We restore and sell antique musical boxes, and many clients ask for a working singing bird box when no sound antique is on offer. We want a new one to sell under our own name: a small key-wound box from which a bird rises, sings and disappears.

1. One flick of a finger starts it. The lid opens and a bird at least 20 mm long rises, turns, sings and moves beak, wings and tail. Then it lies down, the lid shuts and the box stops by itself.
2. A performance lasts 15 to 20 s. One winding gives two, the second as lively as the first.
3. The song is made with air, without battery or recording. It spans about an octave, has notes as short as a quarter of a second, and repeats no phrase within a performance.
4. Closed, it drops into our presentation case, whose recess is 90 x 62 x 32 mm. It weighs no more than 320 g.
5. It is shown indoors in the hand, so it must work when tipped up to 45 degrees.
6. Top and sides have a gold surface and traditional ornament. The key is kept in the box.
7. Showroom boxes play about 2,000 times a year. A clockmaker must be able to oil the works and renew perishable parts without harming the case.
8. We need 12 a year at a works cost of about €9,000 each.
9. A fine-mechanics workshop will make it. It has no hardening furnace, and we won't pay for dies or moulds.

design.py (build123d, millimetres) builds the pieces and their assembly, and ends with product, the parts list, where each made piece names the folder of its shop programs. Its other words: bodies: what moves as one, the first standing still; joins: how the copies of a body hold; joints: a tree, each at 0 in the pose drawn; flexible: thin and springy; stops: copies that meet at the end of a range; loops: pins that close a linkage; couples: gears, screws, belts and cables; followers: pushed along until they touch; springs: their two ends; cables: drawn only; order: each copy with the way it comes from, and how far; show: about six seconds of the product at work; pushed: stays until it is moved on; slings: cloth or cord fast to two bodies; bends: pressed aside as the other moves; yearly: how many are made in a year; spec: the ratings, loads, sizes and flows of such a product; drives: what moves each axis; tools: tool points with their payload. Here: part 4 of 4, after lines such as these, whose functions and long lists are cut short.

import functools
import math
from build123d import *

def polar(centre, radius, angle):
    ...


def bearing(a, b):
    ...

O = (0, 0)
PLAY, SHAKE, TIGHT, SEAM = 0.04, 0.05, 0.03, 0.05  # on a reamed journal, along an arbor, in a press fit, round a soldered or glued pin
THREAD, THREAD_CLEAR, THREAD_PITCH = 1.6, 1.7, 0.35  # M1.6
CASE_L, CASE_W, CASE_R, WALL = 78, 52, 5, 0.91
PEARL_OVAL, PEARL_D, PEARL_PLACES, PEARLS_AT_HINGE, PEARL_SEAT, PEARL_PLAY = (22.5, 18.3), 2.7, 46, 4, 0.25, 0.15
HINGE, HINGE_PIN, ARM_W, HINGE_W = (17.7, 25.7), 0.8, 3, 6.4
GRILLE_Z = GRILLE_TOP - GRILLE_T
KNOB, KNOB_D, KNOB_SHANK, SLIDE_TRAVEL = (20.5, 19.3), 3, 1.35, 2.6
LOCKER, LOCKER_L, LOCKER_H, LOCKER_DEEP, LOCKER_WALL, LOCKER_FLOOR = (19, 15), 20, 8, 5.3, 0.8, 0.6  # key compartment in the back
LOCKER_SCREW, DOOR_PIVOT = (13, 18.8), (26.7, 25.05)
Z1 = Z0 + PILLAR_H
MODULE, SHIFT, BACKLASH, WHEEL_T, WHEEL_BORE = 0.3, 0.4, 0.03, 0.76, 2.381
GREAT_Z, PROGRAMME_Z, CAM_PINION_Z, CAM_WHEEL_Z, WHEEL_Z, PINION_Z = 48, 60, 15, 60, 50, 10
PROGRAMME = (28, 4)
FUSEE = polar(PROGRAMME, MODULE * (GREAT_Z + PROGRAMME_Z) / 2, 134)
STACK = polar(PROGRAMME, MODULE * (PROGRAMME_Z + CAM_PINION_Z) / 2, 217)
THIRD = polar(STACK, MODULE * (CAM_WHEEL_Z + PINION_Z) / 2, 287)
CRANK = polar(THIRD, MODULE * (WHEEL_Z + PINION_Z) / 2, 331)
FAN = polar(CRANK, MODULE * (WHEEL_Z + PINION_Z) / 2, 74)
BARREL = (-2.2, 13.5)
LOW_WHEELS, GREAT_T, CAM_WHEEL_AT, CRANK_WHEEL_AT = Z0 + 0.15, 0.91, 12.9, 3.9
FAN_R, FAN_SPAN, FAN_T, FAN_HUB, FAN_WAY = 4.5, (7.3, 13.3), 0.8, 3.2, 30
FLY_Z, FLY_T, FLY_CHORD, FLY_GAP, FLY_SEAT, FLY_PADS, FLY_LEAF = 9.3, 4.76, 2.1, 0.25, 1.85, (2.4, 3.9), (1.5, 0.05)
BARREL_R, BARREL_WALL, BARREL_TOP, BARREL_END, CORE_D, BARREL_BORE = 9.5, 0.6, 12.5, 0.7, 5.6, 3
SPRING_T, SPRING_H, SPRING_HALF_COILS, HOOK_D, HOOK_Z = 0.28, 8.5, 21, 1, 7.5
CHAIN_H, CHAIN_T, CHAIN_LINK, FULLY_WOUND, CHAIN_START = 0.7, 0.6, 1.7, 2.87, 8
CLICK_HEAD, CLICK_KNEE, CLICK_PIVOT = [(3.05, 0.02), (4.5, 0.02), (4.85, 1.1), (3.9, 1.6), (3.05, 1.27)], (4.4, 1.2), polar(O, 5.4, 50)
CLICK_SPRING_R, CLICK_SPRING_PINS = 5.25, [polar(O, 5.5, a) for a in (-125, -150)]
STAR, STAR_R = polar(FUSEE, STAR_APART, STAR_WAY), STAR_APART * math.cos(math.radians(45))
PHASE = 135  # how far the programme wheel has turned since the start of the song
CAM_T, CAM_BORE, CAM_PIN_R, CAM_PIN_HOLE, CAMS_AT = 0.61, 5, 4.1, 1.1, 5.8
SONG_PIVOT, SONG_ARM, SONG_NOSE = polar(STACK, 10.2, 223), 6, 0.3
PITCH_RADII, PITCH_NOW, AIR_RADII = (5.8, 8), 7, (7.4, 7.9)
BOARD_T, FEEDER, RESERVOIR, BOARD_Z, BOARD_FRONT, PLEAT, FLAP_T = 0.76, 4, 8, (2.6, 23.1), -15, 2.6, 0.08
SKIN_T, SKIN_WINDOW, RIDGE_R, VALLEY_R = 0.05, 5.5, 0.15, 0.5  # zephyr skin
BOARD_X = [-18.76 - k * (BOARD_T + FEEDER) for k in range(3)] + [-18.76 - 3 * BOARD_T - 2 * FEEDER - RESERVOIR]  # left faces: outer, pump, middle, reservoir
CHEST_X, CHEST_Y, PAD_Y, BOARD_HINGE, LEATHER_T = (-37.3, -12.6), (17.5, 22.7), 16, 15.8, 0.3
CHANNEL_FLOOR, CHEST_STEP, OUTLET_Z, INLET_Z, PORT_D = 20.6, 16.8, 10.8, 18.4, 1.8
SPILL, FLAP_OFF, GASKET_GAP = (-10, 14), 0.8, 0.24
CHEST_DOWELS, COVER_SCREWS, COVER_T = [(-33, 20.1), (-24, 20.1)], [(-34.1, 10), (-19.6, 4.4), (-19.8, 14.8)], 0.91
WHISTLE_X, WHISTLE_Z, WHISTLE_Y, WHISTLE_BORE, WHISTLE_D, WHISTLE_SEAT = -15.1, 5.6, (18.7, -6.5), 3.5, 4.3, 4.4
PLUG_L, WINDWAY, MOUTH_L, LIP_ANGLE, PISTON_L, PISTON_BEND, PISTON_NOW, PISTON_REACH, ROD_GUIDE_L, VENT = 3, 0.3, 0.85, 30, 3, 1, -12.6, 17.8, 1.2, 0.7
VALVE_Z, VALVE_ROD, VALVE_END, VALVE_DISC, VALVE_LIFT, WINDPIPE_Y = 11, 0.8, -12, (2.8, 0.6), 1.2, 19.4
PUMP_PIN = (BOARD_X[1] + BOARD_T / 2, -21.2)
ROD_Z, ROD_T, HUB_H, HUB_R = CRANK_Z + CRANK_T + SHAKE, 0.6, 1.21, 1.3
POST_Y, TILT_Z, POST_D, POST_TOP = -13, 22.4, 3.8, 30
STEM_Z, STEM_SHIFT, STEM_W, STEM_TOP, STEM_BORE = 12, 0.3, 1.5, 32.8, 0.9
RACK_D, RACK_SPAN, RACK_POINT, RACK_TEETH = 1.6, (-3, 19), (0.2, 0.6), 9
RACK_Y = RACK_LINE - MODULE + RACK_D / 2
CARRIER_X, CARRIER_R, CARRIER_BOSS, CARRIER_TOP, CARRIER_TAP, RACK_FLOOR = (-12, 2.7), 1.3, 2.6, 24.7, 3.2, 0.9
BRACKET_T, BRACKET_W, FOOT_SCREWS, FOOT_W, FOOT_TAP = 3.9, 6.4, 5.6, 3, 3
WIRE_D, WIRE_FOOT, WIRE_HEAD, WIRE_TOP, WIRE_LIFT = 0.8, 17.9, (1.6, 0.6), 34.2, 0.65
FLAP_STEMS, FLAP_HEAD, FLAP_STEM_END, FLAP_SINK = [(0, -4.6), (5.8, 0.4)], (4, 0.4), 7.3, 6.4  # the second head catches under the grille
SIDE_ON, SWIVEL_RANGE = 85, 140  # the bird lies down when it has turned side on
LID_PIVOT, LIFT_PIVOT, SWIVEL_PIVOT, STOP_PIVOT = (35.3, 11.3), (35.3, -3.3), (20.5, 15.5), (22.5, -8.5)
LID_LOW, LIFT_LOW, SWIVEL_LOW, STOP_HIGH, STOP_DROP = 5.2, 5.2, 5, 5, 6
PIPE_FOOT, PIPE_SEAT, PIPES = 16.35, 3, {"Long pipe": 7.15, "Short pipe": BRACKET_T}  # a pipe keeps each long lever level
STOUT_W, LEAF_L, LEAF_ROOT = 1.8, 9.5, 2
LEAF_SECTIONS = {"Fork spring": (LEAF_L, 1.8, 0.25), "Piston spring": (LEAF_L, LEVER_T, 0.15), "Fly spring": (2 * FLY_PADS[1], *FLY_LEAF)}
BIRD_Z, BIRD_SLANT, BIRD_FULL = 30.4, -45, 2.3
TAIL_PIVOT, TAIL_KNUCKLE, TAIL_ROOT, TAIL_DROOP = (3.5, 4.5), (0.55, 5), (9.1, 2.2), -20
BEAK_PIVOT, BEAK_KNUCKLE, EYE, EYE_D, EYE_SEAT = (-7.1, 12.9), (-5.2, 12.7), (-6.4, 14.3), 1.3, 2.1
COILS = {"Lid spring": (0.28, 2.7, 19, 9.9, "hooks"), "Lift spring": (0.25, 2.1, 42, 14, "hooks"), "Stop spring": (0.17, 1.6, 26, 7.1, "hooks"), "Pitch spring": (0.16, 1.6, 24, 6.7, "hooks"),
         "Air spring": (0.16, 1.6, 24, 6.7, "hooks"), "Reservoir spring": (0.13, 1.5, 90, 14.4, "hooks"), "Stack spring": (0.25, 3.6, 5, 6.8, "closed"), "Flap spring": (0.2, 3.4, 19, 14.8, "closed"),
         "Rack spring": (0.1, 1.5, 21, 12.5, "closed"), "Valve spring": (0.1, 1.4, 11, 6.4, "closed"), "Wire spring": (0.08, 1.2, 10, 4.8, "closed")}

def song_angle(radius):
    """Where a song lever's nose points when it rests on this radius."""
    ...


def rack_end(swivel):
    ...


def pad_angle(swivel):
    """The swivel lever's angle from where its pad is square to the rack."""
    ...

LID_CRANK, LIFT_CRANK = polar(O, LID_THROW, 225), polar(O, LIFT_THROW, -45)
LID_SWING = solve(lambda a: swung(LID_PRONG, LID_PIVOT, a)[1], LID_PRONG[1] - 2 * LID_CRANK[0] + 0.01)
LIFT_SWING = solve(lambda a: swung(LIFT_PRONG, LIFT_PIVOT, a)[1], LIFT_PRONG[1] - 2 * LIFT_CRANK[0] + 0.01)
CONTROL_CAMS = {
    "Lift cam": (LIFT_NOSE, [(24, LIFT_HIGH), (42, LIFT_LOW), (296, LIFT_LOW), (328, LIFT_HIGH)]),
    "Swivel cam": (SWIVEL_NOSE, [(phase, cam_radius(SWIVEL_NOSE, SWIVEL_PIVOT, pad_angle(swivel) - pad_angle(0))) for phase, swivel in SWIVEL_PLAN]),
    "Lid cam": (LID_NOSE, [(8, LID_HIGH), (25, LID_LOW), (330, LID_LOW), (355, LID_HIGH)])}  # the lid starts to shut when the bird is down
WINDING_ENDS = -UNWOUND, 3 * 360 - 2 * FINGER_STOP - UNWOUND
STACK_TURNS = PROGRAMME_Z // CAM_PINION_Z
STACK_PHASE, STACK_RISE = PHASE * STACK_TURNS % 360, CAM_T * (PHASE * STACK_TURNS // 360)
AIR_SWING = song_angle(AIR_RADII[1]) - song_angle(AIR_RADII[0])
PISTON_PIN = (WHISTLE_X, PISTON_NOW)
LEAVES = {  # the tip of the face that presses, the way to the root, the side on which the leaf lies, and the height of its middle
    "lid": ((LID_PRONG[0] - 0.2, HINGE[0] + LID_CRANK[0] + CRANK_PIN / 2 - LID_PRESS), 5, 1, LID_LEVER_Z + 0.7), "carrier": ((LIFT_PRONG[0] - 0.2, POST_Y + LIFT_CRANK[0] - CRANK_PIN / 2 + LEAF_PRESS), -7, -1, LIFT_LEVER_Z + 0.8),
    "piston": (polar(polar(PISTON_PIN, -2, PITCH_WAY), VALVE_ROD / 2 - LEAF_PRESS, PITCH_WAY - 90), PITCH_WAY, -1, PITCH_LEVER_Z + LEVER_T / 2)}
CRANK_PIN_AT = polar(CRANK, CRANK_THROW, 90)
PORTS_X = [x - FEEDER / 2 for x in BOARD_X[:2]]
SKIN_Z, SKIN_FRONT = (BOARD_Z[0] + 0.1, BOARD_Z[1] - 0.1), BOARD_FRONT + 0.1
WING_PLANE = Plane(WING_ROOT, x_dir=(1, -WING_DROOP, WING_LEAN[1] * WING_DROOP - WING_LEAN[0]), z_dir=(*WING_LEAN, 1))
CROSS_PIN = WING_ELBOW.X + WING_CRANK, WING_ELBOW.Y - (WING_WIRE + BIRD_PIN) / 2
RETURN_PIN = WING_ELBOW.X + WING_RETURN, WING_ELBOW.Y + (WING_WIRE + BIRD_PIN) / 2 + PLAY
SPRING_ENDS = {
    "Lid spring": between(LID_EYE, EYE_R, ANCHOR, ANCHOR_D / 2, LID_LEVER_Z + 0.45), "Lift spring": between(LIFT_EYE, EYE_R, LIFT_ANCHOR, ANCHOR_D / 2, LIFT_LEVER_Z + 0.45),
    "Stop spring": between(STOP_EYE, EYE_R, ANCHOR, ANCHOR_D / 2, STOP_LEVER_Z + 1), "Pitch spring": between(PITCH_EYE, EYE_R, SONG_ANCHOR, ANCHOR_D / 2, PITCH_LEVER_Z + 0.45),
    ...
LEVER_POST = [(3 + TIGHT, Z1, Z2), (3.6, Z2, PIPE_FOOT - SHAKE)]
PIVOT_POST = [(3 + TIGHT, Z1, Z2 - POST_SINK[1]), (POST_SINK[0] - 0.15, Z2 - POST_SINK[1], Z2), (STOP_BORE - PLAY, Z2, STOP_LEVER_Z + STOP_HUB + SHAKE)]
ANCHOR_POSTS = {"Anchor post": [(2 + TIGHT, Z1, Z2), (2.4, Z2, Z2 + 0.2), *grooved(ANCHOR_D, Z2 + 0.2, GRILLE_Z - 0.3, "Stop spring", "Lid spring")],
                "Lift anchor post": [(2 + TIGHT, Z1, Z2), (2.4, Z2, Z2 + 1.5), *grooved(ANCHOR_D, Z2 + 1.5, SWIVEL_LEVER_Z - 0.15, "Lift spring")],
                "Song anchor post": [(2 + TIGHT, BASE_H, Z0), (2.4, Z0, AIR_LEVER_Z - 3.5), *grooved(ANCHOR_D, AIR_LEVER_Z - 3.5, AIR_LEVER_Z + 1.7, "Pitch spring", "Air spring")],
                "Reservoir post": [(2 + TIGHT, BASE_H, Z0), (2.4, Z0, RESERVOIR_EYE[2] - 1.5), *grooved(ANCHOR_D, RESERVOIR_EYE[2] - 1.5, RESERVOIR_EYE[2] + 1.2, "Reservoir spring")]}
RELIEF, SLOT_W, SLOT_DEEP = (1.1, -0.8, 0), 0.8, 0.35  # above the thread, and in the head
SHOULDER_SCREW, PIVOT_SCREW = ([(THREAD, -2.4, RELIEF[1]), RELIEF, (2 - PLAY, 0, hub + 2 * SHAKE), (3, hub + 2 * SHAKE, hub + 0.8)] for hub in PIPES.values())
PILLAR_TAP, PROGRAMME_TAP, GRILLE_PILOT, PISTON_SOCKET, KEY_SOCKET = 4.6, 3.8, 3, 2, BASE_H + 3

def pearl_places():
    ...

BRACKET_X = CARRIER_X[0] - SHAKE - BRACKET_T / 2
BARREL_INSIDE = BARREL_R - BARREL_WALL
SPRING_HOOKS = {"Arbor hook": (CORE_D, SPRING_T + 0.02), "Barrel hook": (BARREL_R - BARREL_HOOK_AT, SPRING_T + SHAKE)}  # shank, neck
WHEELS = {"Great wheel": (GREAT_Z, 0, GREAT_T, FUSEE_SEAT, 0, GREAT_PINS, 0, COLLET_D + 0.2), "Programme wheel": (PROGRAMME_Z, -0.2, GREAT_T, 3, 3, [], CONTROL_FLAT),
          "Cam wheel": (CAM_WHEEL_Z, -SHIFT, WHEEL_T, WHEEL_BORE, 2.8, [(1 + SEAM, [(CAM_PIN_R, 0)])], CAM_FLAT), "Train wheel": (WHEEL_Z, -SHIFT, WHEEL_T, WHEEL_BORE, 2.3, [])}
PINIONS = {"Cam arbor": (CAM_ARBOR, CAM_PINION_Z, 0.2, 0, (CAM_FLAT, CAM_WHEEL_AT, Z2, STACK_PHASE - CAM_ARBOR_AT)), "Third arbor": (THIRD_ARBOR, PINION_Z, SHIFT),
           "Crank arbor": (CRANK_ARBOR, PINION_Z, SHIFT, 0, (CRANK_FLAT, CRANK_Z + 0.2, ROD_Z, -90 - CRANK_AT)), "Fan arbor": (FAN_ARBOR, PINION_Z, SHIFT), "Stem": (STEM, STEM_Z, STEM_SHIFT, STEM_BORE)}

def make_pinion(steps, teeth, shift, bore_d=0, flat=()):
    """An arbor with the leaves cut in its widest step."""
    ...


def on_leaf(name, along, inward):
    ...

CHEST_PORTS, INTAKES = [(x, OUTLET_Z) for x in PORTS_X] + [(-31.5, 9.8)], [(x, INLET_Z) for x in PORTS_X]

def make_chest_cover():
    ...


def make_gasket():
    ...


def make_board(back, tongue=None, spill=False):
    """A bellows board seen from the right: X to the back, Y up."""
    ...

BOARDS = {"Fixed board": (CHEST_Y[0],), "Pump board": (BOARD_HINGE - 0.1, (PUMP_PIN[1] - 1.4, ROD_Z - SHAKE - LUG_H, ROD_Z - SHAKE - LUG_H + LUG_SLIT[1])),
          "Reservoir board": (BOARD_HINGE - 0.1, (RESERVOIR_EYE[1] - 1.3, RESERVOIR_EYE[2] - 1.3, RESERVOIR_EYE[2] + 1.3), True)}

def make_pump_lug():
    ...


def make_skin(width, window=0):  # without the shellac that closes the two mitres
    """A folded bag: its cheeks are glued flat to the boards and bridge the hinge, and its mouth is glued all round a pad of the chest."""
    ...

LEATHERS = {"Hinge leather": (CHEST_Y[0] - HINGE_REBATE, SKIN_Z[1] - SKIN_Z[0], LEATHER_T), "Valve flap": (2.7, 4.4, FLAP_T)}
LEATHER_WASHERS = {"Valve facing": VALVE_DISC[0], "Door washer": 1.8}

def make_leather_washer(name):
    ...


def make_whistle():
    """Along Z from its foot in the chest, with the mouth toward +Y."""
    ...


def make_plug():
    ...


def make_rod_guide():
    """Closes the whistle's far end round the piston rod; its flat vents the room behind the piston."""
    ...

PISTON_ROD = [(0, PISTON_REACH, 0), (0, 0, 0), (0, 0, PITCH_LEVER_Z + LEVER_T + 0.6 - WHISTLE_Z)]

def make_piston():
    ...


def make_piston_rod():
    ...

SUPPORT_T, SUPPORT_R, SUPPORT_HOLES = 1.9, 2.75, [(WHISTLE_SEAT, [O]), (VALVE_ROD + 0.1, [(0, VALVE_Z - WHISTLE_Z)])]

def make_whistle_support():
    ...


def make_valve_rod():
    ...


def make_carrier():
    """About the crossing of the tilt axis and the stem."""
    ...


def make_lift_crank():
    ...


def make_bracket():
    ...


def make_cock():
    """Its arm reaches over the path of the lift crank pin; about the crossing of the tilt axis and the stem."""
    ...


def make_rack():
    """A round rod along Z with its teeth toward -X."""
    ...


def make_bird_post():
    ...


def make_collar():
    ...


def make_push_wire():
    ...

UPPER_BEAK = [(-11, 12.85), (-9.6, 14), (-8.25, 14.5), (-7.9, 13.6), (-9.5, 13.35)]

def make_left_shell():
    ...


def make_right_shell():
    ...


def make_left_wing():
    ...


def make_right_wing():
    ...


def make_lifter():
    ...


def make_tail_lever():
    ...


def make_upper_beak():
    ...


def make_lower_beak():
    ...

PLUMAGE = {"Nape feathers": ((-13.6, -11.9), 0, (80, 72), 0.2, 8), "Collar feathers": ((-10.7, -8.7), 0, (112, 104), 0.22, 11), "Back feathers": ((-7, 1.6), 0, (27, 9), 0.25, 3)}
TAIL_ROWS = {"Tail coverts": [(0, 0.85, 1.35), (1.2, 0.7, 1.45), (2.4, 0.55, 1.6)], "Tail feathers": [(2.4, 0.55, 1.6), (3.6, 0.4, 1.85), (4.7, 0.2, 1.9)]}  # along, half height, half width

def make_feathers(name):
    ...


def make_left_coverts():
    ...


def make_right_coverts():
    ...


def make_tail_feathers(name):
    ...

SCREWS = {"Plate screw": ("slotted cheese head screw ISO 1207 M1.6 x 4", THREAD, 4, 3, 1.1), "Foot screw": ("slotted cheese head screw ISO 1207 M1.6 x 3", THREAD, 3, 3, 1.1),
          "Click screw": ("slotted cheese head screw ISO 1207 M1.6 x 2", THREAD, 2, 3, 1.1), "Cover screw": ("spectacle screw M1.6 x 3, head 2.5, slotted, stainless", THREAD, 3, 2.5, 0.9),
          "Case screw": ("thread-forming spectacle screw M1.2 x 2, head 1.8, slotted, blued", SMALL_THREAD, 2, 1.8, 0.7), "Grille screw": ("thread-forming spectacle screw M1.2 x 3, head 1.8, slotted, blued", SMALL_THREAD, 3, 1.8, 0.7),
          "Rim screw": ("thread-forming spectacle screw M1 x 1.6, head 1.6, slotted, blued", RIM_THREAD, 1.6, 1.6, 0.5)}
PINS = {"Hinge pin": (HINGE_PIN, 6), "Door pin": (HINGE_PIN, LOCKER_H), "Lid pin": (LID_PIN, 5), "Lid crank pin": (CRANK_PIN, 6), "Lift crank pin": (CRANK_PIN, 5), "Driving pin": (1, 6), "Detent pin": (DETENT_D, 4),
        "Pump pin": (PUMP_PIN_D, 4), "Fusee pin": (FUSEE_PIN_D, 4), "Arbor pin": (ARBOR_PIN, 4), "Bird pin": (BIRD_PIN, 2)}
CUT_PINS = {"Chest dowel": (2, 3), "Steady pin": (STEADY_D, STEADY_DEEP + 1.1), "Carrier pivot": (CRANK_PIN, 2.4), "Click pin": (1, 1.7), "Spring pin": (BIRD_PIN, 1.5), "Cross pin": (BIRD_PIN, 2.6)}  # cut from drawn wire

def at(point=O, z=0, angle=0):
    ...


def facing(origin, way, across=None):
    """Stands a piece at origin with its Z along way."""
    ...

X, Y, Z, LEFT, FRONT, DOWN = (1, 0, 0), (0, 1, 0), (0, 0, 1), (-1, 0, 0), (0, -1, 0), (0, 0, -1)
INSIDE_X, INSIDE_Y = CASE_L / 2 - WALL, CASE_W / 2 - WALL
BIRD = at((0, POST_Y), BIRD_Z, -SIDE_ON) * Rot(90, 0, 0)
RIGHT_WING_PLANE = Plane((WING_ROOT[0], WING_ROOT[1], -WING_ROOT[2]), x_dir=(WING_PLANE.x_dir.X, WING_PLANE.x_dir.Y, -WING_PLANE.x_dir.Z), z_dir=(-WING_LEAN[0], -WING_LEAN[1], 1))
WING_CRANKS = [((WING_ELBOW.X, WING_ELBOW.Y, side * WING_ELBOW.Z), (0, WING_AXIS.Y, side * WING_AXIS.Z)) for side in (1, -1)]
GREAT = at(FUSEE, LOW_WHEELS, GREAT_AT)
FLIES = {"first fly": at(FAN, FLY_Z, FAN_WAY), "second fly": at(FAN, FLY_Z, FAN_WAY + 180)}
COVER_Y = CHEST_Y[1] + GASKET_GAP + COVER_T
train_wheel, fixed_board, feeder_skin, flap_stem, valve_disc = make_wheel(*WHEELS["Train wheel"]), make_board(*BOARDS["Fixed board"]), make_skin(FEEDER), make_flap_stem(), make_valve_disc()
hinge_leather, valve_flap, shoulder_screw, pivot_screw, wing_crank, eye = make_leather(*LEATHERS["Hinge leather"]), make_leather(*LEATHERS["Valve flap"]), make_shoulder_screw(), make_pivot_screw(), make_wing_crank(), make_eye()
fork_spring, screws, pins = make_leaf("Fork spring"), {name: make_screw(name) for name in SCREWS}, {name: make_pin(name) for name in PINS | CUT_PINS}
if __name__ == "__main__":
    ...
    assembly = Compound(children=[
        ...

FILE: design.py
        facing((0, CHEST_Y[1] + LEATHER_T, 0), FRONT, X) * make_gasket(),  # Gasket-1
        facing((0, COVER_Y, 0), FRONT, X) * make_chest_cover(),  # Chest cover-1
        *[facing((x, COVER_Y, z), Y) * screws["Cover screw"] for x, z in COVER_SCREWS],  # Cover screw
        *[facing((x, 0, 0), X, Y) * fixed_board for x in BOARD_X[::2]],  # Fixed board
        facing((BOARD_X[1], 0, 0), X, Y) * make_board(*BOARDS["Pump board"]),  # Pump board-1
        facing((BOARD_X[3], 0, 0), X, Y) * make_board(*BOARDS["Reservoir board"]),  # Reservoir board-1
        at(PUMP_PIN, ROD_Z - SHAKE) * make_pump_lug(),  # Pump lug-1
        *[facing((x + BOARD_T - LEATHER_T, CHEST_Y[0] - LEATHERS["Hinge leather"][0] / 2, sum(SKIN_Z) / 2), X, Y) * hinge_leather for x in BOARD_X[1::2]],  # Hinge leather
        Pos(BOARD_X[1] + BOARD_T, 0, 0) * feeder_skin,  # Feeder skin-1
        facing((BOARD_X[1], 0, sum(SKIN_Z)), DOWN, LEFT) * feeder_skin,  # Feeder skin-2
        Pos(BOARD_X[3] + BOARD_T, 0, 0) * make_skin(RESERVOIR, SKIN_WINDOW),  # Reservoir skin-1
        *[facing((x, PAD_Y, INLET_Z - FLAP_OFF), FRONT, X) * valve_flap for x in PORTS_X],  # Valve flap
        *[facing((x, CHANNEL_FLOOR, OUTLET_Z - 0.9), Y, X) * valve_flap for x in PORTS_X],  # Valve flap
        facing((BOARD_X[3] + BOARD_T, SPILL[0], SPILL[1] + FLAP_OFF), X, Y) * valve_flap,  # Valve flap-5
        facing((WHISTLE_X, WHISTLE_Y[1] + ROD_GUIDE_L, WHISTLE_Z), FRONT, X) * make_rod_guide(),  # Rod guide-1
        facing((WHISTLE_X, WHISTLE_Y[0], WHISTLE_Z), FRONT, X) * make_whistle(),  # Whistle-1
        facing((WHISTLE_X, WHISTLE_Y[0], WHISTLE_Z), FRONT, X) * make_plug(),  # Whistle plug-1
        facing((WHISTLE_X, SPRING_ENDS["Valve spring"][1][1] + SUPPORT_T, WHISTLE_Z), FRONT, X) * make_whistle_support(),  # Whistle support-1
        facing((WHISTLE_X, PISTON_NOW + PISTON_ROD[0][1] + PISTON_L - PISTON_SOCKET, WHISTLE_Z), FRONT) * make_piston(),  # Piston-1
        at(PISTON_PIN, WHISTLE_Z) * make_piston_rod(),  # Piston rod-1
        facing((WHISTLE_X, VALVE_END, VALVE_Z), Y) * make_valve_rod(),  # Valve rod-1
        *[facing((WHISTLE_X, y, VALVE_Z), Y) * valve_disc for y in (CHANNEL_FLOOR + LEATHER_T, VALVE_END)],  # Valve disc
        facing((WHISTLE_X, CHANNEL_FLOOR, VALVE_Z), Y) * make_leather_washer("Valve facing"),  # Valve facing-1
        facing((BRACKET_X - BRACKET_T / 2, POST_Y, TILT_Z), X, Y) * make_bracket(),  # Carrier bracket-1
        at((0, POST_Y), TILT_Z) * make_carrier(),  # Carrier-1
        at((0, POST_Y), TILT_Z) * make_cock(),  # Carrier cock-1
        facing((CARRIER_X[1], POST_Y, TILT_Z), X) * pins["Carrier pivot"],  # Carrier pivot-1
        facing((CARRIER_X[1], POST_Y, TILT_Z), X, Y) * make_lift_crank(),  # Lift crank-1
        facing((CARRIER_X[1], POST_Y + LIFT_CRANK[0], TILT_Z + LIFT_CRANK[1]), X) * pins["Lift crank pin"],  # Lift crank pin-1
        at((0, POST_Y)) * make_bird_post(),  # Bird post-1
        facing((0, POST_Y + RACK_Y, TILT_Z), X, Y) * make_rack(),  # Rack-1
        at((0, POST_Y), 0, 90) * make_pinion(*PINIONS["Stem"]),  # Stem-1
        at((0, POST_Y)) * make_collar(),  # Collar-1
        at((0, POST_Y)) * make_push_wire(),  # Push wire-1
        BIRD * make_lifter(),  # Lifter-1
        *[BIRD * at(point, -CUT_PINS["Cross pin"][1] / 2) * pins["Cross pin"] for point in (CROSS_PIN, RETURN_PIN)],  # Cross pin
        BIRD * make_left_shell(),  # Left shell-1
        BIRD * make_right_shell(),  # Right shell-1
        *[BIRD * at(point, -PINS["Bird pin"][1] / 2) * pins["Bird pin"] for point in (TAIL_PIVOT, BEAK_PIVOT)],  # Bird pin
        BIRD * make_upper_beak(),  # Upper beak-1
        BIRD * make_lower_beak(),  # Lower beak-1
        *[BIRD * facing((*EYE, side * EYE_SEAT), (0, 0, side)) * eye for side in (1, -1)],  # Eye
        BIRD * make_tail_lever(),  # Tail lever-1
        BIRD * make_tail_feathers("Tail coverts"),  # Tail coverts-1
        BIRD * make_tail_feathers("Tail feathers"),  # Tail feathers-1
        BIRD * WING_PLANE.location * make_left_wing(),  # Left wing-1
        BIRD * RIGHT_WING_PLANE.location * make_right_wing(),  # Right wing-1
        BIRD * WING_PLANE.location * make_left_coverts(),  # Left coverts-1
        BIRD * RIGHT_WING_PLANE.location * make_right_coverts(),  # Right coverts-1
        *[BIRD * facing(elbow, way, X) * wing_crank for elbow, way in WING_CRANKS],  # Wing crank
        BIRD * make_feathers("Nape feathers"),  # Nape feathers-1
        BIRD * make_feathers("Collar feathers"),  # Collar feathers-1

        BIRD * make_feathers("Back feathers"),  # Back feathers-1
    ])


# ---------------------------------------------------------------- product

def copies(name, count, first=1):
    return [f"{name}-{k}" for k in range(first, first + count)]


def ones(*names):
    return [name if name[-1].isdigit() or name[0] == "@" else f"{name}-1" for name in names]


def made(material, finish, *names, **more):
    return {name: {"folder": name.lower().replace(" ", "_").replace("-", "_"), "material": material, "finish": finish, **more} | ({"threads": TAPPED[name]} if name in TAPPED else {}) for name in names}


def thread(male, start, end, d=THREAD, pitch=THREAD_PITCH):
    return {"male": male, "d": d, "pitch": pitch, "from": list(start), "to": list(end)}


def joined(how, host, *names):
    return [[name, *ones(host), how] for name in ones(*names)]


def joint(name, on, point, axis=Z, span=None, kind="hinge", **more):
    return {"name": name, "type": kind, "on": on, "moves": name, "at": [*point, 0][:3], "axis": list(axis), **({"range": list(span)} if span else {}), **more}


def geared(follows, drive, ratio, *names):
    return {"follows": follows, "drive": drive, "ratio": ratio, "between": ones(*names)}


def rides(name, toward, *names):
    return {"joint": name, "between": ones(*names), "toward": toward}


def put(*names, way=Z, far=30, **more):
    return {"put": ones(*names), **({"from": list(way), "travel": far} if not {"path", "in_place"} & set(more) else {}), **more}


def group(name, first, *steps):
    return {"group": name, "steps": [{"put": ones(first)}, *steps]}


def in_bird(point, side=0):
    return tuple((BIRD * Pos(*(*point, side)[:3])).position)


def bird_way(way):
    return tuple(Vector(in_bird(way)) - Vector(in_bird(O)))


PEARLS = copies("Pearl", len(pearl_places()))
PITCH_CAMS, AIR_CAMS = ([f"{kind} cam {letter}" for letter in "ABCD"] for kind in ("Pitch", "Air"))
LEVERS = ["Lid lever", "Lift lever", "Swivel lever", "Stop lever", "Pitch lever", "Air lever"]
WALLS = ones("Front panel", "Corner-1", "End panel-1", "Corner-2", "Back panel", "Corner-3", "End panel-2", "Corner-4")
FEATHERS = {"Nape feathers": "#2fa36a", "Collar feathers": "#d9701e", "Back feathers": "#c4161c", "Left coverts": "#17573a", "Right coverts": "#17573a", "Tail coverts": "#10231f", "Tail feathers": "#6f9bf0"}
FORKS = {"lid": ("Fork spring-1", "Lid lever", "Lid crank pin"), "carrier": ("Fork spring-2", "Lift lever", "Lift crank pin"), "piston": ("Piston spring-1", "Pitch lever", "Piston rod")}
LEVER_PIPES = {"Lid lever": "Long pipe-1", "Lift lever": "Long pipe-2", "Swivel lever": "Short pipe-1", "Pitch lever": "Pitch pipe-1"}
STEADIED = {name: copies("Steady pin", 2, 2 * k + 1) for k, name in enumerate(("Hinge post", "Carrier bracket", "Carrier cock", "Governor drum"))}
FLY_ROOT = (-FLY_PADS[0], FLY_SEAT + FLY_LEAF[1] / 2)
FLY_SWING = math.degrees(FLY_GAP / math.hypot(*FLY_ROOT))
SPILL_THREAD = [(x, SPILL[0], SPILL[1] - 1.15) for x in (BOARD_X[3] + BOARD_T + FLAP_T, BOARD_X[2] - SKIN_T)]
ACROSS, AFT = bird_way(Z), bird_way(X)
SPRING_BODIES = {"Lid spring": ("lid lever", "frame"), "Lift spring": ("lift lever", "frame"), "Stop spring": ("stop lever", "frame"), "Pitch spring": ("pitch lever", "frame"), "Air spring": ("air lever", "frame"),
                 "Reservoir spring": ("reservoir", "frame"), "Stack spring": ("stack", "cam arbor"), "Flap spring": ("flap", "frame"), "Rack spring": ("rack", "carrier"), "Valve spring": ("valve", "frame"), "Wire spring": ("lifter", "bird")}

TAPPED = {"Shoulder screw": [thread(True, (0, 0, RELIEF[1]), (0, 0, SHOULDER_SCREW[0][1]))], "Pivot screw": [thread(True, (0, 0, RELIEF[1]), (0, 0, PIVOT_SCREW[0][1]))],
          "Lever post": [thread(False, (0, 0, LEVER_POST[-1][2]), (0, 0, Z1))], "Pivot post": [thread(False, (0, 0, PIVOT_POST[-1][2]), (0, 0, Z1))],
          "Carrier": [thread(False, (CARRIER_X[0], 0, 0), (CARRIER_X[0] + CARRIER_TAP, 0, 0))]}

product = {
    "name": "Singing bird box",
    "yearly": 12,
    "pieces": {
        **made("brass C360", "gold", "Base", "Front panel", "Back panel", "End panel", "Top plate", "Bezel", "Lid", "Lid arm", "Hinge post", "Grille", "Flap", "Slide", "Knob", "Key locker", "Door", "Bird post"),
        **made("brass C260", "gold", "Corner", "Staple"),
        **made("brass C360", "brass", "Lower plate", "Upper plate", "Pillar", "Grille post", "Flap guide", "Barrel", "Barrel cover", "Fusee", *WHEELS, "Fan", "Governor drum", "Crank disc", "Snail", "Stop cam", *CONTROL_CAMS, "Sleeve", *PITCH_CAMS, *AIR_CAMS,
               "Wind chest", "Lifter", "Tail lever", "Pump lug", "Whistle", "Whistle plug", "Whistle support", "Piston", "Valve disc", "Carrier", "Lift crank", "Carrier bracket", "Carrier cock", "Collar", "Pump rod", "Pump collar", "Rod guide", "Star", *PIPES, "Pitch pipe", "Collet"),
        **made("brass C260", "brass", *BOARDS, "Chest cover", "Piston rod", "Wing crank"),
        **made("alloy steel 42CrMo4", "steel", "Barrel arbor", "Fusee arbor", "Programme arbor", *PINIONS),  # hardened and tempered as sold
        **made("steel C45", "steel", "Ratchet", "Set-up ratchet", "Click", "Set-up click", *LEVERS, "Lever post", "Air arbor", "Pivot post", *ANCHOR_POSTS, "Shoulder screw", "Pivot screw",
               "Beak cone", "Valve rod", "Rack", "Push wire", "Key", "Lid hook", "Stop finger", "Star stud", "Flap stem", "Fly weight", *CUT_PINS),
        **made("mild steel S235", "steel", *SPRING_HOOKS, set=True),
        **made("spring steel", "steel", *COILS),
        **made("spring steel", "steel", "Click spring", flexible=True), **made("phosphor bronze", "phosphor bronze", *LEAF_SECTIONS, flexible=True),
        **made("leather", "#d8c7a3 plastic", "Gasket", *LEATHERS, *LEATHER_WASHERS, "Feeder skin", "Reservoir skin"),
        **made("brass C360", "#0f2a1e paint", "Left shell", "Right shell"),
        **made("brass C360", "#58b6f0 paint", "Left wing", "Right wing"),
        **made("acrylic", "#e8dcc0 plastic", "Upper beak", "Lower beak"),
        **{name: {"bought": f"humming-bird type feathers, dyed, {name.lower()}", "material": "felt", "finish": f"{colour} paint", "grams": 0.005} for name, colour in FEATHERS.items()},
        **{name: {"bought": words, "material": "steel C45", "finish": "blackened steel" if d < THREAD else "steel", "threads": [thread(True, (0, 0, 0), (0, 0, -length), d, THREAD_PITCH if d == THREAD else -0.25)]}
           for name, (words, d, length, *_) in SCREWS.items()},
        **{name: {"bought": f"parallel pin ISO 2338 {d:g} m6 x {length:g}", "material": "steel C45", "finish": "steel"} for name, (d, length) in PINS.items()},
        "Washer": {"bought": "washer ISO 7089 M1.6", "material": "steel C45", "finish": "steel"},
        "Pearl": {"bought": f"half pearl {PEARL_D}", "material": "glass", "finish": "#f3e6cf plastic", "grams": 0.014},
        "Eye": {"bought": f"black glass eye {EYE_D}", "material": "glass", "finish": "black plastic", "grams": 0.002},
        "Mainspring": {"bought": f"clock mainspring, hole end, {SPRING_H} x {SPRING_T} x 380", "material": "spring steel", "finish": "blackened steel", "flexible": True},
        "Chain": {"bought": f"fusee chain with hooks, {CHAIN_H} x {CHAIN_T}", "material": "steel C45", "finish": "steel", "flexible": True}},
    "bodies": {
        "frame": ones("Base"), "slide": ones("Slide", "Knob"), "door": ones("Door"), "key": ones("Key"), "lid": ones("Lid", "Staple", "Lid pin", "Lid arm", "Lid crank pin"), "flap": ones("Flap", *copies("Flap stem", 2), "Flap spring"),
        "barrel": ones("Barrel", "Barrel cover", "Barrel hook"), "fusee": ones("Fusee", "Fusee arbor", "Ratchet", "Stop finger", "Fusee pin", "Collet"), "star": ones("Star"), "great wheel": ones("Great wheel", "Click pin", "Click spring", *copies("Spring pin", 2)), "click": ones("Click"),
        "programme": ones("Programme arbor", "Programme wheel", "Snail", "Stop cam", *CONTROL_CAMS, "Washer", "Foot screw"), "cam arbor": ones("Cam arbor", "Cam wheel", "Driving pin", "Stack spring"), "stack": ones("Sleeve", *PITCH_CAMS, *AIR_CAMS),
        "third": ones("Third arbor", "Train wheel"), "crank": ones("Crank arbor", "Train wheel-2", "Crank disc", "Case screw-5", "Pump pin-1", "Pump collar-1"), "fan": ones("Fan arbor", "Fan", *copies("Fly spring", 2)),
        **{name: [f"Fly weight-{k}"] for k, name in enumerate(FLIES, 1)}, "pump rod": ones("Pump rod"), "pump": ones("Pump board", "Pump lug", "Pump pin-2", "Pump collar-2"), "reservoir": ones("Reservoir board", "Valve flap-5"),
        "lid lever": ones("Lid lever", "Fork spring-1", "Long pipe-1"), "lift lever": ones("Lift lever", "Fork spring-2", "Long pipe-2"), "swivel lever": ones("Swivel lever", "Short pipe"),
        "stop lever": ones("Stop lever", "Lid hook", "Detent pin"), "pitch lever": ones("Pitch lever", "Piston spring", "Pitch pipe"), "air lever": ones("Air lever", "Beak cone", "Air arbor"), "piston": ones("Piston", "Piston rod"),
        "valve": ones("Valve rod", *copies("Valve disc", 2), "Valve facing"), "carrier": ones("Carrier", "Lift crank", "Lift crank pin", "Carrier pivot", "Bird post", "Pivot screw-2", "Rack spring"), "rack": ones("Rack"),
        "bird": ones("Stem", "Collar", "Left shell", "Right shell", *copies("Bird pin", 2), "Upper beak", *copies("Eye", 2), *PLUMAGE, "Wire spring"), "lifter": ones("Push wire", "Lifter", *copies("Cross pin", 2)),
        "tail": ones("Tail lever", *TAIL_ROWS), "beak": ones("Lower beak"), "left wing": ones("Left wing", "Left coverts", "Wing crank-1"), "right wing": ones("Right wing", "Right coverts", "Wing crank-2")},
    # Glue is shellac, which lets go when warmed. Each valve flap is glued at one end only, and the screws that carry a lever or turn with an arbor are locked with shellac too
    "joins": [
        *joined("solder", "Base", *WALLS), *[[a, b, "solder"] for a, b in zip(WALLS, WALLS[1:] + WALLS[:1])], *joined("solder", "Top plate", "Bezel"), *joined("glue", "Bezel", *PEARLS), *joined("glue", "Slide", "Knob"),
        *joined("solder", "Lid", "Staple"), *joined("glue", "Lid", "Lid pin"), *joined("solder", "Lid arm", "Lid crank pin"), *joined("glue", "Hinge post", "Hinge pin"), *joined("glue", "Key locker", "Door pin"),
        *joined("solder", "Flap", *copies("Flap stem", 2)), *joined("press", "Lower plate", *copies("Pillar", 4), "Reservoir post", "Song anchor post"), *joined("solder", "Lower plate", "Flap guide"),
        *[join for host, steady in STEADIED.items() for join in joined("solder", host, *steady)], *joined("solder", "Fan", *copies("Fly spring", 2)), *[[f"Fly weight-{k}", f"Fly spring-{k}", "solder"] for k in (1, 2)],
        *joined("press", "Upper plate", *copies("Grille post", 3), *copies("Lever post", 3), *copies("Pivot post", 2), "Star stud", "Anchor post", "Lift anchor post"), *joined("glue", "Lower plate", *copies("Chest dowel", 2)),
        *joined("press", "Barrel", "Barrel cover"), *joined("stake", "Barrel", "Barrel hook"), *joined("stake", "Barrel arbor", "Arbor hook"), *joined("glue", "Barrel arbor", "Arbor pin"), *joined("press", "Fusee arbor", "Fusee", "Ratchet", "Stop finger", "Collet"),
        *joined("solder", "Fusee", "Fusee pin"), *joined("solder", "Great wheel", "Click pin", *copies("Spring pin", 2)), *joined("glue", "Click spring", *copies("Spring pin", 2)), *joined("press", "Programme arbor", "Programme wheel", "Snail"),
        *joined("press", "Cam wheel", "Cam arbor"), *joined("solder", "Cam wheel", "Driving pin"), *joined("solder", "Sleeve", *PITCH_CAMS, *AIR_CAMS), *joined("press", "Third arbor", "Train wheel"),
        *joined("press", "Crank arbor", "Train wheel-2"), *joined("press", "Fan arbor", "Fan"), *joined("press", "Air arbor", "Air lever"), *joined("solder", "Stop lever", "Lid hook", "Detent pin"), *joined("solder", "Air lever", "Beak cone"),
        *[[leaf, f"{lever}-1", "solder"] for leaf, lever, _ in FORKS.values()], *[[pipe, f"{lever}-1", "solder"] for lever, pipe in LEVER_PIPES.items()],
        *joined("solder", "Crank disc", "Pump pin-1"), *joined("solder", "Pump lug", "Pump pin-2"), *[[f"Pump collar-{k}", f"Pump pin-{k}", "glue"] for k in (1, 2)],
        *joined("solder", "Wind chest", *copies("Fixed board", 2), "Whistle"), *joined("glue", "Wind chest", *copies("Valve flap", 4), *copies("Hinge leather", 2), *copies("Feeder skin", 2), "Reservoir skin"),
        *joined("glue", "Feeder skin-1", "Fixed board-1", "Pump board", "Hinge leather-1"), *joined("glue", "Feeder skin-2", "Fixed board-2", "Pump board"), *joined("glue", "Reservoir skin", "Fixed board-2", "Reservoir board", "Hinge leather-2"),
        *joined("glue", "Pump board", "Hinge leather-1"), *joined("glue", "Reservoir board", "Hinge leather-2", "Valve flap-5"), *joined("solder", "Pump board", "Pump lug"),
        *joined("solder", "Whistle", "Whistle plug", "Whistle support"), *joined("glue", "Whistle", "Rod guide"), *joined("solder", "Piston", "Piston rod"), *joined("glue", "Valve rod", *copies("Valve disc", 2)), *joined("glue", "Valve disc", "Valve facing"),
        *joined("press", "Carrier", "Bird post"), *joined("solder", "Lift crank", "Carrier", "Lift crank pin", "Carrier pivot"), *joined("press", "Stem", "Collar"), *joined("glue", "Lifter", "Push wire"), *joined("solder", "Lifter", *copies("Cross pin", 2)),
        *joined("glue", "Left shell", "Collar", "Right shell", "Upper beak", "Eye-1", *PLUMAGE, *copies("Bird pin", 2)), *joined("glue", "Right shell", "Collar", "Eye-2"),
        *joined("glue", "Tail coverts", "Tail lever", "Tail feathers"), *joined("glue", "Left wing", "Left coverts", "Wing crank-1"), *joined("glue", "Right wing", "Right coverts", "Wing crank-2")],
    "joints": [
        joint("slide", "frame", (KNOB[0], -INSIDE_Y, KNOB[1]), X, (0, SLIDE_TRAVEL), "slide"),
        joint("programme", "frame", PROGRAMME, DOWN, after={"slide": SLIDE_TRAVEL}),
        joint("great wheel", "frame", FUSEE), joint("fusee", "great wheel", FUSEE, Z, WINDING_ENDS), joint("star", "frame", STAR, Z, (-180, 0)),  # the key winds backward; forward the fusee takes the great wheel with it, unless the click is lifted
        joint("click", "great wheel", tuple((GREAT * at(CLICK_PIVOT)).position), Z, (-2, 25)), joint("barrel", "frame", BARREL),
        joint("cam arbor", "frame", STACK), joint("stack", "cam arbor", STACK, Z, (-STACK_RISE, 3 * CAM_T - STACK_RISE), "slide"), joint("third", "frame", THIRD), joint("crank", "frame", CRANK), joint("fan", "frame", FAN),
        *[joint(name, "fan", tuple((place * at(FLY_ROOT)).position), Z, (0, FLY_SWING), flexes=f"Fly spring-{k}", holds_by="load") for k, (name, place) in enumerate(FLIES.items(), 1)],
        joint("pump", "frame", (BOARD_X[1] + BOARD_T, BOARD_HINGE), Z, (-3.5, 3.5), flexes="Hinge leather-1"), joint("pump rod", "pump", (*PUMP_PIN, ROD_Z), Z, (-9, 4)),
        joint("reservoir", "frame", (BOARD_X[3] + BOARD_T, BOARD_HINGE), Z, (-0.4, 6), flexes="Hinge leather-2", holds_by="load"),
        joint("stop lever", "frame", STOP_PIVOT, Z, (-STOP_DROP, 4)), joint("lid lever", "frame", LID_PIVOT, Z, sorted((0, LID_SWING))), joint("lift lever", "frame", LIFT_PIVOT, Z, sorted((0, LIFT_SWING))),
        joint("swivel lever", "frame", SWIVEL_PIVOT, Z, sorted((0, pad_angle(SWIVEL_RANGE) - pad_angle(0)))),
        joint("pitch lever", "frame", SONG_PIVOT, Z, sorted(song_angle(r) - song_angle(PITCH_NOW) for r in PITCH_RADII)), joint("air lever", "frame", SONG_PIVOT, Z, (AIR_SWING, 0)),
        joint("piston", "frame", (*PISTON_PIN, WHISTLE_Z), Y, (-5.9, 4.5), "slide"), joint("valve", "frame", (WHISTLE_X, VALVE_END, VALVE_Z), Y, (0, VALVE_LIFT), "slide"),
        joint("lid", "frame", (0, *HINGE), X, (0, 90)), joint("carrier", "frame", (0, POST_Y, TILT_Z), LEFT, (0, 90)), joint("flap", "frame", (*FLAP_STEMS[0], GRILLE_Z), DOWN, (0, FLAP_SINK), "slide"),
        joint("rack", "carrier", (0, POST_Y + RACK_Y, TILT_Z), LEFT, (0, RACK_SPAN[1] - rack_end(SWIVEL_RANGE)[0]), "slide"), joint("bird", "carrier", (0, POST_Y, BIRD_Z), Z, (0, SWIVEL_RANGE)),
        joint("lifter", "bird", (0, POST_Y, WIRE_TOP), Z, (0, WIRE_LIFT), "slide"), joint("tail", "bird", in_bird(TAIL_PIVOT), ACROSS, (-14, 0)), joint("beak", "bird", in_bird(BEAK_PIVOT), ACROSS, (0, 21)),
        *[joint(name, "bird", in_bird(elbow), bird_way([side * v for v in way]), (0, 30)) for name, side, (elbow, way) in zip(("left wing", "right wing"), (1, -1), WING_CRANKS)],
        joint("door", "frame", DOOR_PIVOT, DOWN, (0, 118), holds_by=ones("Door washer", "Door")), joint("key", "frame", (LOCKER[0], CASE_W / 2 - 3, LOCKER[1] + 4), Y, (0, 25), "slide", loose=True, after={"door": 90})],
    "stops": [{"joint": "slide", "at": end, "between": ones("Slide", "Front panel")} for end in (0, SLIDE_TRAVEL)]
    + [{"joint": "fusee", "at": WINDING_ENDS[0], "between": ones("Stop finger", "Star")}, {"joint": "flap", "at": 0, "between": ones("Flap stem-2", "Grille")}]
    + [{"joint": name, "at": FLY_SWING, "between": ones(f"Fly weight-{k}", "Governor drum")} for k, name in enumerate(FLIES, 1)],
    "loops": [{"between": ["pump rod", "crank"], "at": [*CRANK_PIN_AT, ROD_Z], "axis": list(Z)}],
    "couples": [geared("great wheel", "programme", PROGRAMME_Z / GREAT_Z, "Great wheel", "Programme wheel"), geared("cam arbor", "programme", STACK_TURNS, "Cam arbor", "Programme wheel"),
                geared("third", "cam arbor", -CAM_WHEEL_Z / PINION_Z, "Third arbor", "Cam wheel"), geared("crank", "third", -WHEEL_Z / PINION_Z, "Crank arbor", "Train wheel"), geared("fan", "crank", -WHEEL_Z / PINION_Z, "Fan arbor", "Train wheel-2"),
                geared("bird", "rack", 180 / math.pi / (MODULE * STEM_Z / 2), "Stem", "Rack"),
                *[geared(name, "lifter", math.degrees(1 / (knuckle[0] - pivot[0])), lever, "Lifter")  # a knuckle in its fork is one tooth in a rack
                  for name, lever, pivot, knuckle in (("tail", "Tail lever", TAIL_PIVOT, TAIL_KNUCKLE), ("beak", "Lower beak", BEAK_PIVOT, BEAK_KNUCKLE))],
                {"follows": "barrel", "drive": "great wheel", "between": ones("Barrel", "Fusee"), "belt": "Chain-1"}],
    "followers": [rides("click", -1, "Click", "Ratchet"), rides("stack", -1, "Sleeve", "Snail"), rides("stop lever", -1, "Stop lever", "Stop cam", "Slide"), rides("lid lever", 1, "Lid lever", "Lid cam"), rides("lift lever", -1, "Lift lever", "Lift cam"),
                  rides("swivel lever", 1, "Swivel lever", "Swivel cam"), rides("pitch lever", 1, "Pitch lever", *PITCH_CAMS), rides("air lever", 1, "Air lever", *AIR_CAMS), rides("valve", -1, "Valve disc-2", "Air lever"),
                  rides("lid", -1, "Lid crank pin", "Lid lever"), rides("carrier", -1, "Lift crank pin", "Lift lever"), rides("rack", -1, "Rack", "Swivel lever"), rides("lifter", -1, "Push wire", "Beak cone"),
                  rides("flap", -1, "Flap", "Carrier", "Bird post", "Left shell", "Right shell", "Left wing", "Right wing"),
                  rides("left wing", -1, "Wing crank-1", "Cross pin"), rides("right wing", -1, "Wing crank-2", "Cross pin"),
                  rides("piston", 1, "Piston rod", "Pitch lever"), {"joint": "star", "between": ones("Star", "Stop finger"), "pushed": True}],
    # When the reservoir is full, this thread draws the spill flap off its hole.
    "cables": [{"d": 0.1, "finish": "white plastic", "through": [[body, list(point), list(X)] for body, point in zip(("reservoir", "frame"), SPILL_THREAD)]}],
    "slings": [["Feeder skin-1", "frame", "pump"], ["Feeder skin-2", "frame", "pump"], ["Reservoir skin-1", "frame", "reservoir"]],
    "bends": [ones("Click spring", "Click"), *[ones(leaf, pin) for leaf, _, pin in FORKS.values()]],
    "springs": [*[{"copy": f"{name}-1", "from": [a, list(SPRING_ENDS[name][0])], "to": [b, list(SPRING_ENDS[name][1])]} for name, (a, b) in SPRING_BODIES.items()],
                {"copy": "Click spring-1", "from": ["great wheel", list((GREAT * at(CLICK_SPRING_PINS[0], GREAT_T)).position)], "to": ["click", list((GREAT * at(CLICK_KNEE, GREAT_T + 0.3)).position)]},
                *[{"copy": leaf, "from": [lever.lower(), [*on_leaf(name, LEAF_L, 0), LEAVES[name][3]]], "to": [name, [*on_leaf(name, 0, 0), LEAVES[name][3]]]} for name, (leaf, lever, _) in FORKS.items()],
                {"copy": "Mainspring-1", "from": ["frame", [BARREL[0], BARREL[1] + CORE_D / 2, HOOK_Z]], "to": ["barrel", [BARREL[0], BARREL[1] + BARREL_INSIDE, HOOK_Z]]}],
    "order": [
        group("barrel", "Barrel", put("Barrel hook", path=[[0, -0.3, 0], [0, -2, 0], [0, 0, 25]]), group("barrel arbor", "Barrel arbor", put("Arbor hook", way=Y)), put("@barrel arbor"), put("Mainspring", in_place="wound"), put("Barrel cover")),
        group("great wheel", "Great wheel", put("Click pin", *copies("Spring pin", 2)), put("Click"), put("Click spring")),
        group("fusee", "Fusee arbor", put("Fusee", way=DOWN), put("Ratchet", way=DOWN), put("Fusee pin"), put("Stop finger"), put("@great wheel", way=DOWN), put("Collet", way=DOWN)),
        group("programme", "Programme arbor", put("Snail", way=DOWN), put("Programme wheel", way=DOWN)),
        group("stack", "Sleeve", *[put(name) for name in PITCH_CAMS[::-1] + AIR_CAMS[::-1]]),
        group("cam wheel", "Cam wheel", put("Driving pin", way=DOWN)),
        group("cam arbor", "Cam arbor", put("@stack"), put("Stack spring")),
        group("third", "Third arbor", put("Train wheel", way=DOWN)), group("crank", "Crank arbor", put("Train wheel-2")),
        *[group(name, f"Fly weight-{k}", put(f"Fly spring-{k}", way=(*polar(O, 1, FAN_WAY + 90 + 180 * k), 0))) for k, name in enumerate(FLIES, 1)],
        group("fan", "Fan arbor", put("Fan"), *[put(f"@{name}", way=(*polar(O, 1, FAN_WAY + 90 + 180 * k), 0)) for k, name in enumerate(FLIES)]),
        *[group(host.lower(), host, put(*steady, way=Z if host == "Governor drum" else DOWN)) for host, steady in STEADIED.items()],
        group("whistle", "Whistle", put("Whistle plug", way=Y), put("Whistle support", way=FRONT)),
        group("valve", "Valve rod", put("Valve disc", way=Y), put("Valve facing", way=FRONT, far=40)),
        group("piston", "Piston rod", put("Rod guide", way=Y), put("Piston", way=Y)), group("pump", "Pump board", put("Pump lug"), put("Pump pin-2"), put("Hinge leather-1", way=X)),
        group("reservoir", "Reservoir board", put("Valve flap-5", "Hinge leather-2", way=X)), group("crank disc", "Crank disc", put("Pump pin-1")),
        group("bellows", "Wind chest", put(*copies("Fixed board", 2), way=FRONT, far=45), put("@whistle", way=FRONT), put(*copies("Valve flap", 2), way=FRONT, far=45), put(*copies("Valve flap", 2, 3), way=Y), put("@valve", way=Y, far=45),
              put("Gasket", way=Y), put("Chest cover", way=Y), put(*copies("Cover screw", 3), way=Y), put(*copies("Feeder skin", 2), "Reservoir skin", way=FRONT, far=45),
              put("@pump", way=FRONT, far=45), put("@reservoir", way=LEFT), put("@piston", way=FRONT)),
        *[group(lever.lower(), lever, put(leaf, way=(0, LEAVES[name][2], 0)), *[put(pipe, way=DOWN) for owner, pipe in LEVER_PIPES.items() if owner == lever]) for name, (leaf, lever, _) in FORKS.items()], group("swivel lever", "Swivel lever", put("Short pipe")),
        group("air lever", "Air lever", put("Beak cone"), put("Air arbor")), group("stop lever", "Stop lever", put("Lid hook"), put("Detent pin")),
        group("lifter", "Lifter", put(*copies("Cross pin", 2), way=ACROSS)), group("tail", "Tail lever", put("Tail coverts", way=AFT), put("Tail feathers", way=AFT)),
        group("left shell", "Left shell", put(*copies("Bird pin", 2), way=bird_way(DOWN)), put("Upper beak", way=bird_way(DOWN)), put("Eye-1", way=ACROSS), put("Wing crank-1", way=bird_way([-v for v in WING_CRANKS[0][1]]))),
        group("right shell", "Right shell", put("Eye-2", way=bird_way(DOWN)), put("Wing crank-2", way=bird_way([-v for v in WING_CRANKS[1][1]]))),
        group("left wing", "Left wing", put("Left coverts", way=ACROSS)), group("right wing", "Right wing", put("Right coverts", way=bird_way(DOWN))),
        group("carrier", "Carrier", put("Lift crank", way=X), put("Lift crank pin", "Carrier pivot", way=X), put("Bird post"), put("Rack spring", way=X), put("Rack", way=X), put("Stem", way=DOWN), put("Collar"), put("Wire spring", way=DOWN), put("Push wire", way=DOWN),
              put("@carrier bracket", way=LEFT), put("Pivot screw-2", way=LEFT), put("@carrier cock", way=X)),
        group("lid arm", "Lid arm", put("Lid crank pin", way=X)), group("hinge", "@hinge post", put("@lid arm", way=FRONT), put("Hinge pin", way=X)),
        group("upper plate", "Upper plate", put(*copies("Grille post", 3), *copies("Lever post", 3), *copies("Pivot post", 2), "Anchor post", "Lift anchor post"), put("Star", way=DOWN), put("Star stud", way=DOWN),
              put("@hinge"), put("Foot screw-4", way=DOWN), put("@governor drum", way=DOWN), put("Foot screw-3")),
        group("flap", "Flap", put(*copies("Flap stem", 2), way=DOWN)), group("locker", "Key locker", put("Key", way=Y), put("Door", way=Y), put("Door washer", way=Y), put("Door pin")),
        group("movement", "Lower plate", put(*copies("Pillar", 4), "Flap guide", "Reservoir post", "Song anchor post", *copies("Chest dowel", 2)), put("@bellows"), put("@barrel"), put("@programme"), put("@fusee"), put("Chain", in_place="wound"),
              put("@third"), put("@crank", path=[[0, 0, 1.2], [*polar(O, 1, bearing(THIRD, CRANK)), 0], [0, 0, 25]]), put("@fan", path=[[0, 0, 1.2], [*polar(O, 1, bearing(CRANK, FAN)), 0], [0, 0, 25]]),
              put("@cam arbor"), put("@pitch lever", turn={"at": [*PISTON_PIN, 0], "axis": list(Z), "angle": -3}, path=[[0, 0, 1.6], [0, -3, 0], [0, 0, 25]]), put("Pitch spring"), put("Valve spring", way=FRONT), put("Valve disc-2", way=FRONT),
              put("@air lever"), put("@cam wheel"), put("Air spring"), put("Reservoir spring", way=FRONT), put("@upper plate"), put(*copies("Plate screw", 4), "Foot screw-2"),
              put("Set-up ratchet", path=[[0, 0, 3.1], [0, -6, 0], [0, 0, 25]]), put("Arbor pin", path=[[-5, 0, 0], [0, 0, 25]]), put("Set-up click"), put("Click screw"), put("@crank disc"), put("Case screw-5", way=FRONT),
              put("Stop cam"), put("@stop lever"), put("Click screw-2"), put("Stop spring"), put("Pump rod"), put(*copies("Pump collar", 2)), put("Lift cam"), put("@lift lever"), put("Lift spring"),
              put("Flap spring"), put("@flap"), put("@carrier"), put(*copies("Foot screw", 3, 5)), put("Swivel cam"), put("@swivel lever"), put("Lid cam"), put("@lid lever"), put("Lid spring"),
              put("Washer"), put("Foot screw"), put(*copies("Shoulder screw", 2), "Pivot screw"), put("Grille"), put(*copies("Grille screw", 3))),
        group("top", "Top plate", put("Bezel"), put(*PEARLS[::2]), put(*PEARLS[1::2])), group("lid", "Lid", put("Staple", way=FRONT)),
        {"put": ones("Base")}, *[put(name) for name in WALLS], put("Slide", way=Y, far=10), put("Knob", way=FRONT), put("@movement", far=50), put(*copies("Case screw", 4), way=DOWN), put("@locker", way=Y), put("Grille screw-4"),
        put("@top", far=40), put(*copies("Rim screw", 2), way=FRONT), put(*copies("Rim screw", 2, 3), way=Y),
        put("@lifter"), put("@tail", "Lower beak", way=ACROSS), put("@left shell", way=ACROSS), put("@right shell", way=bird_way(DOWN)), put("@left wing", way=bird_way(WING_CRANKS[0][1]), far=8),
        put("@right wing", way=bird_way(WING_CRANKS[1][1]), far=8), *[put(name, way=bird_way((*polar(O, 1, 90 + BIRD_SLANT), 0))) for name in PLUMAGE], put("@lid", way=Y), put("Lid pin", way=X)],
    "show": [{"move": {"programme": 360 - PHASE}, "seconds": 4, "steady": True}, {"move": {"slide": SLIDE_TRAVEL}, "seconds": 0.4}, {"move": {"programme": 370 - PHASE}, "seconds": 0.2, "steady": True},
             {"move": {"programme": 360, "slide": 0}, "seconds": 2.4, "steady": True}],
    # Clockwork alone: one mainspring feeds every axis through the train, so there is no supply rail, board, sensor or electric cable.
    # The fly weights reach their drum at 1600 rpm and take up the spare torque near 2000, which makes the song 18 seconds; the detent stops the fan.
    "drives": [{"joint": "programme", "by": ones("Barrel arbor", "Barrel"), "rated": 0.09, "peak": 0.09, "speed": 20, "brake": True}],
    "tools": [{"on": "Upper beak-1", "at": list(in_bird(UPPER_BEAK[0])), "payload_kg": 0}],  # it carries nothing but the bird
    "spec": {"grams": 266,
             "flows": [{"of": "air", "bar": 0.005, "in": [CHEST_PORTS[2][0], CHEST_Y[0], CHEST_PORTS[2][1]], "out": [WHISTLE_X, WINDPIPE_Y, WHISTLE_Z], "open": {"valve": VALVE_LIFT}, "shut": {"valve": 0}, "bore": 1}]}}  # from the reservoir to the whistle's foot
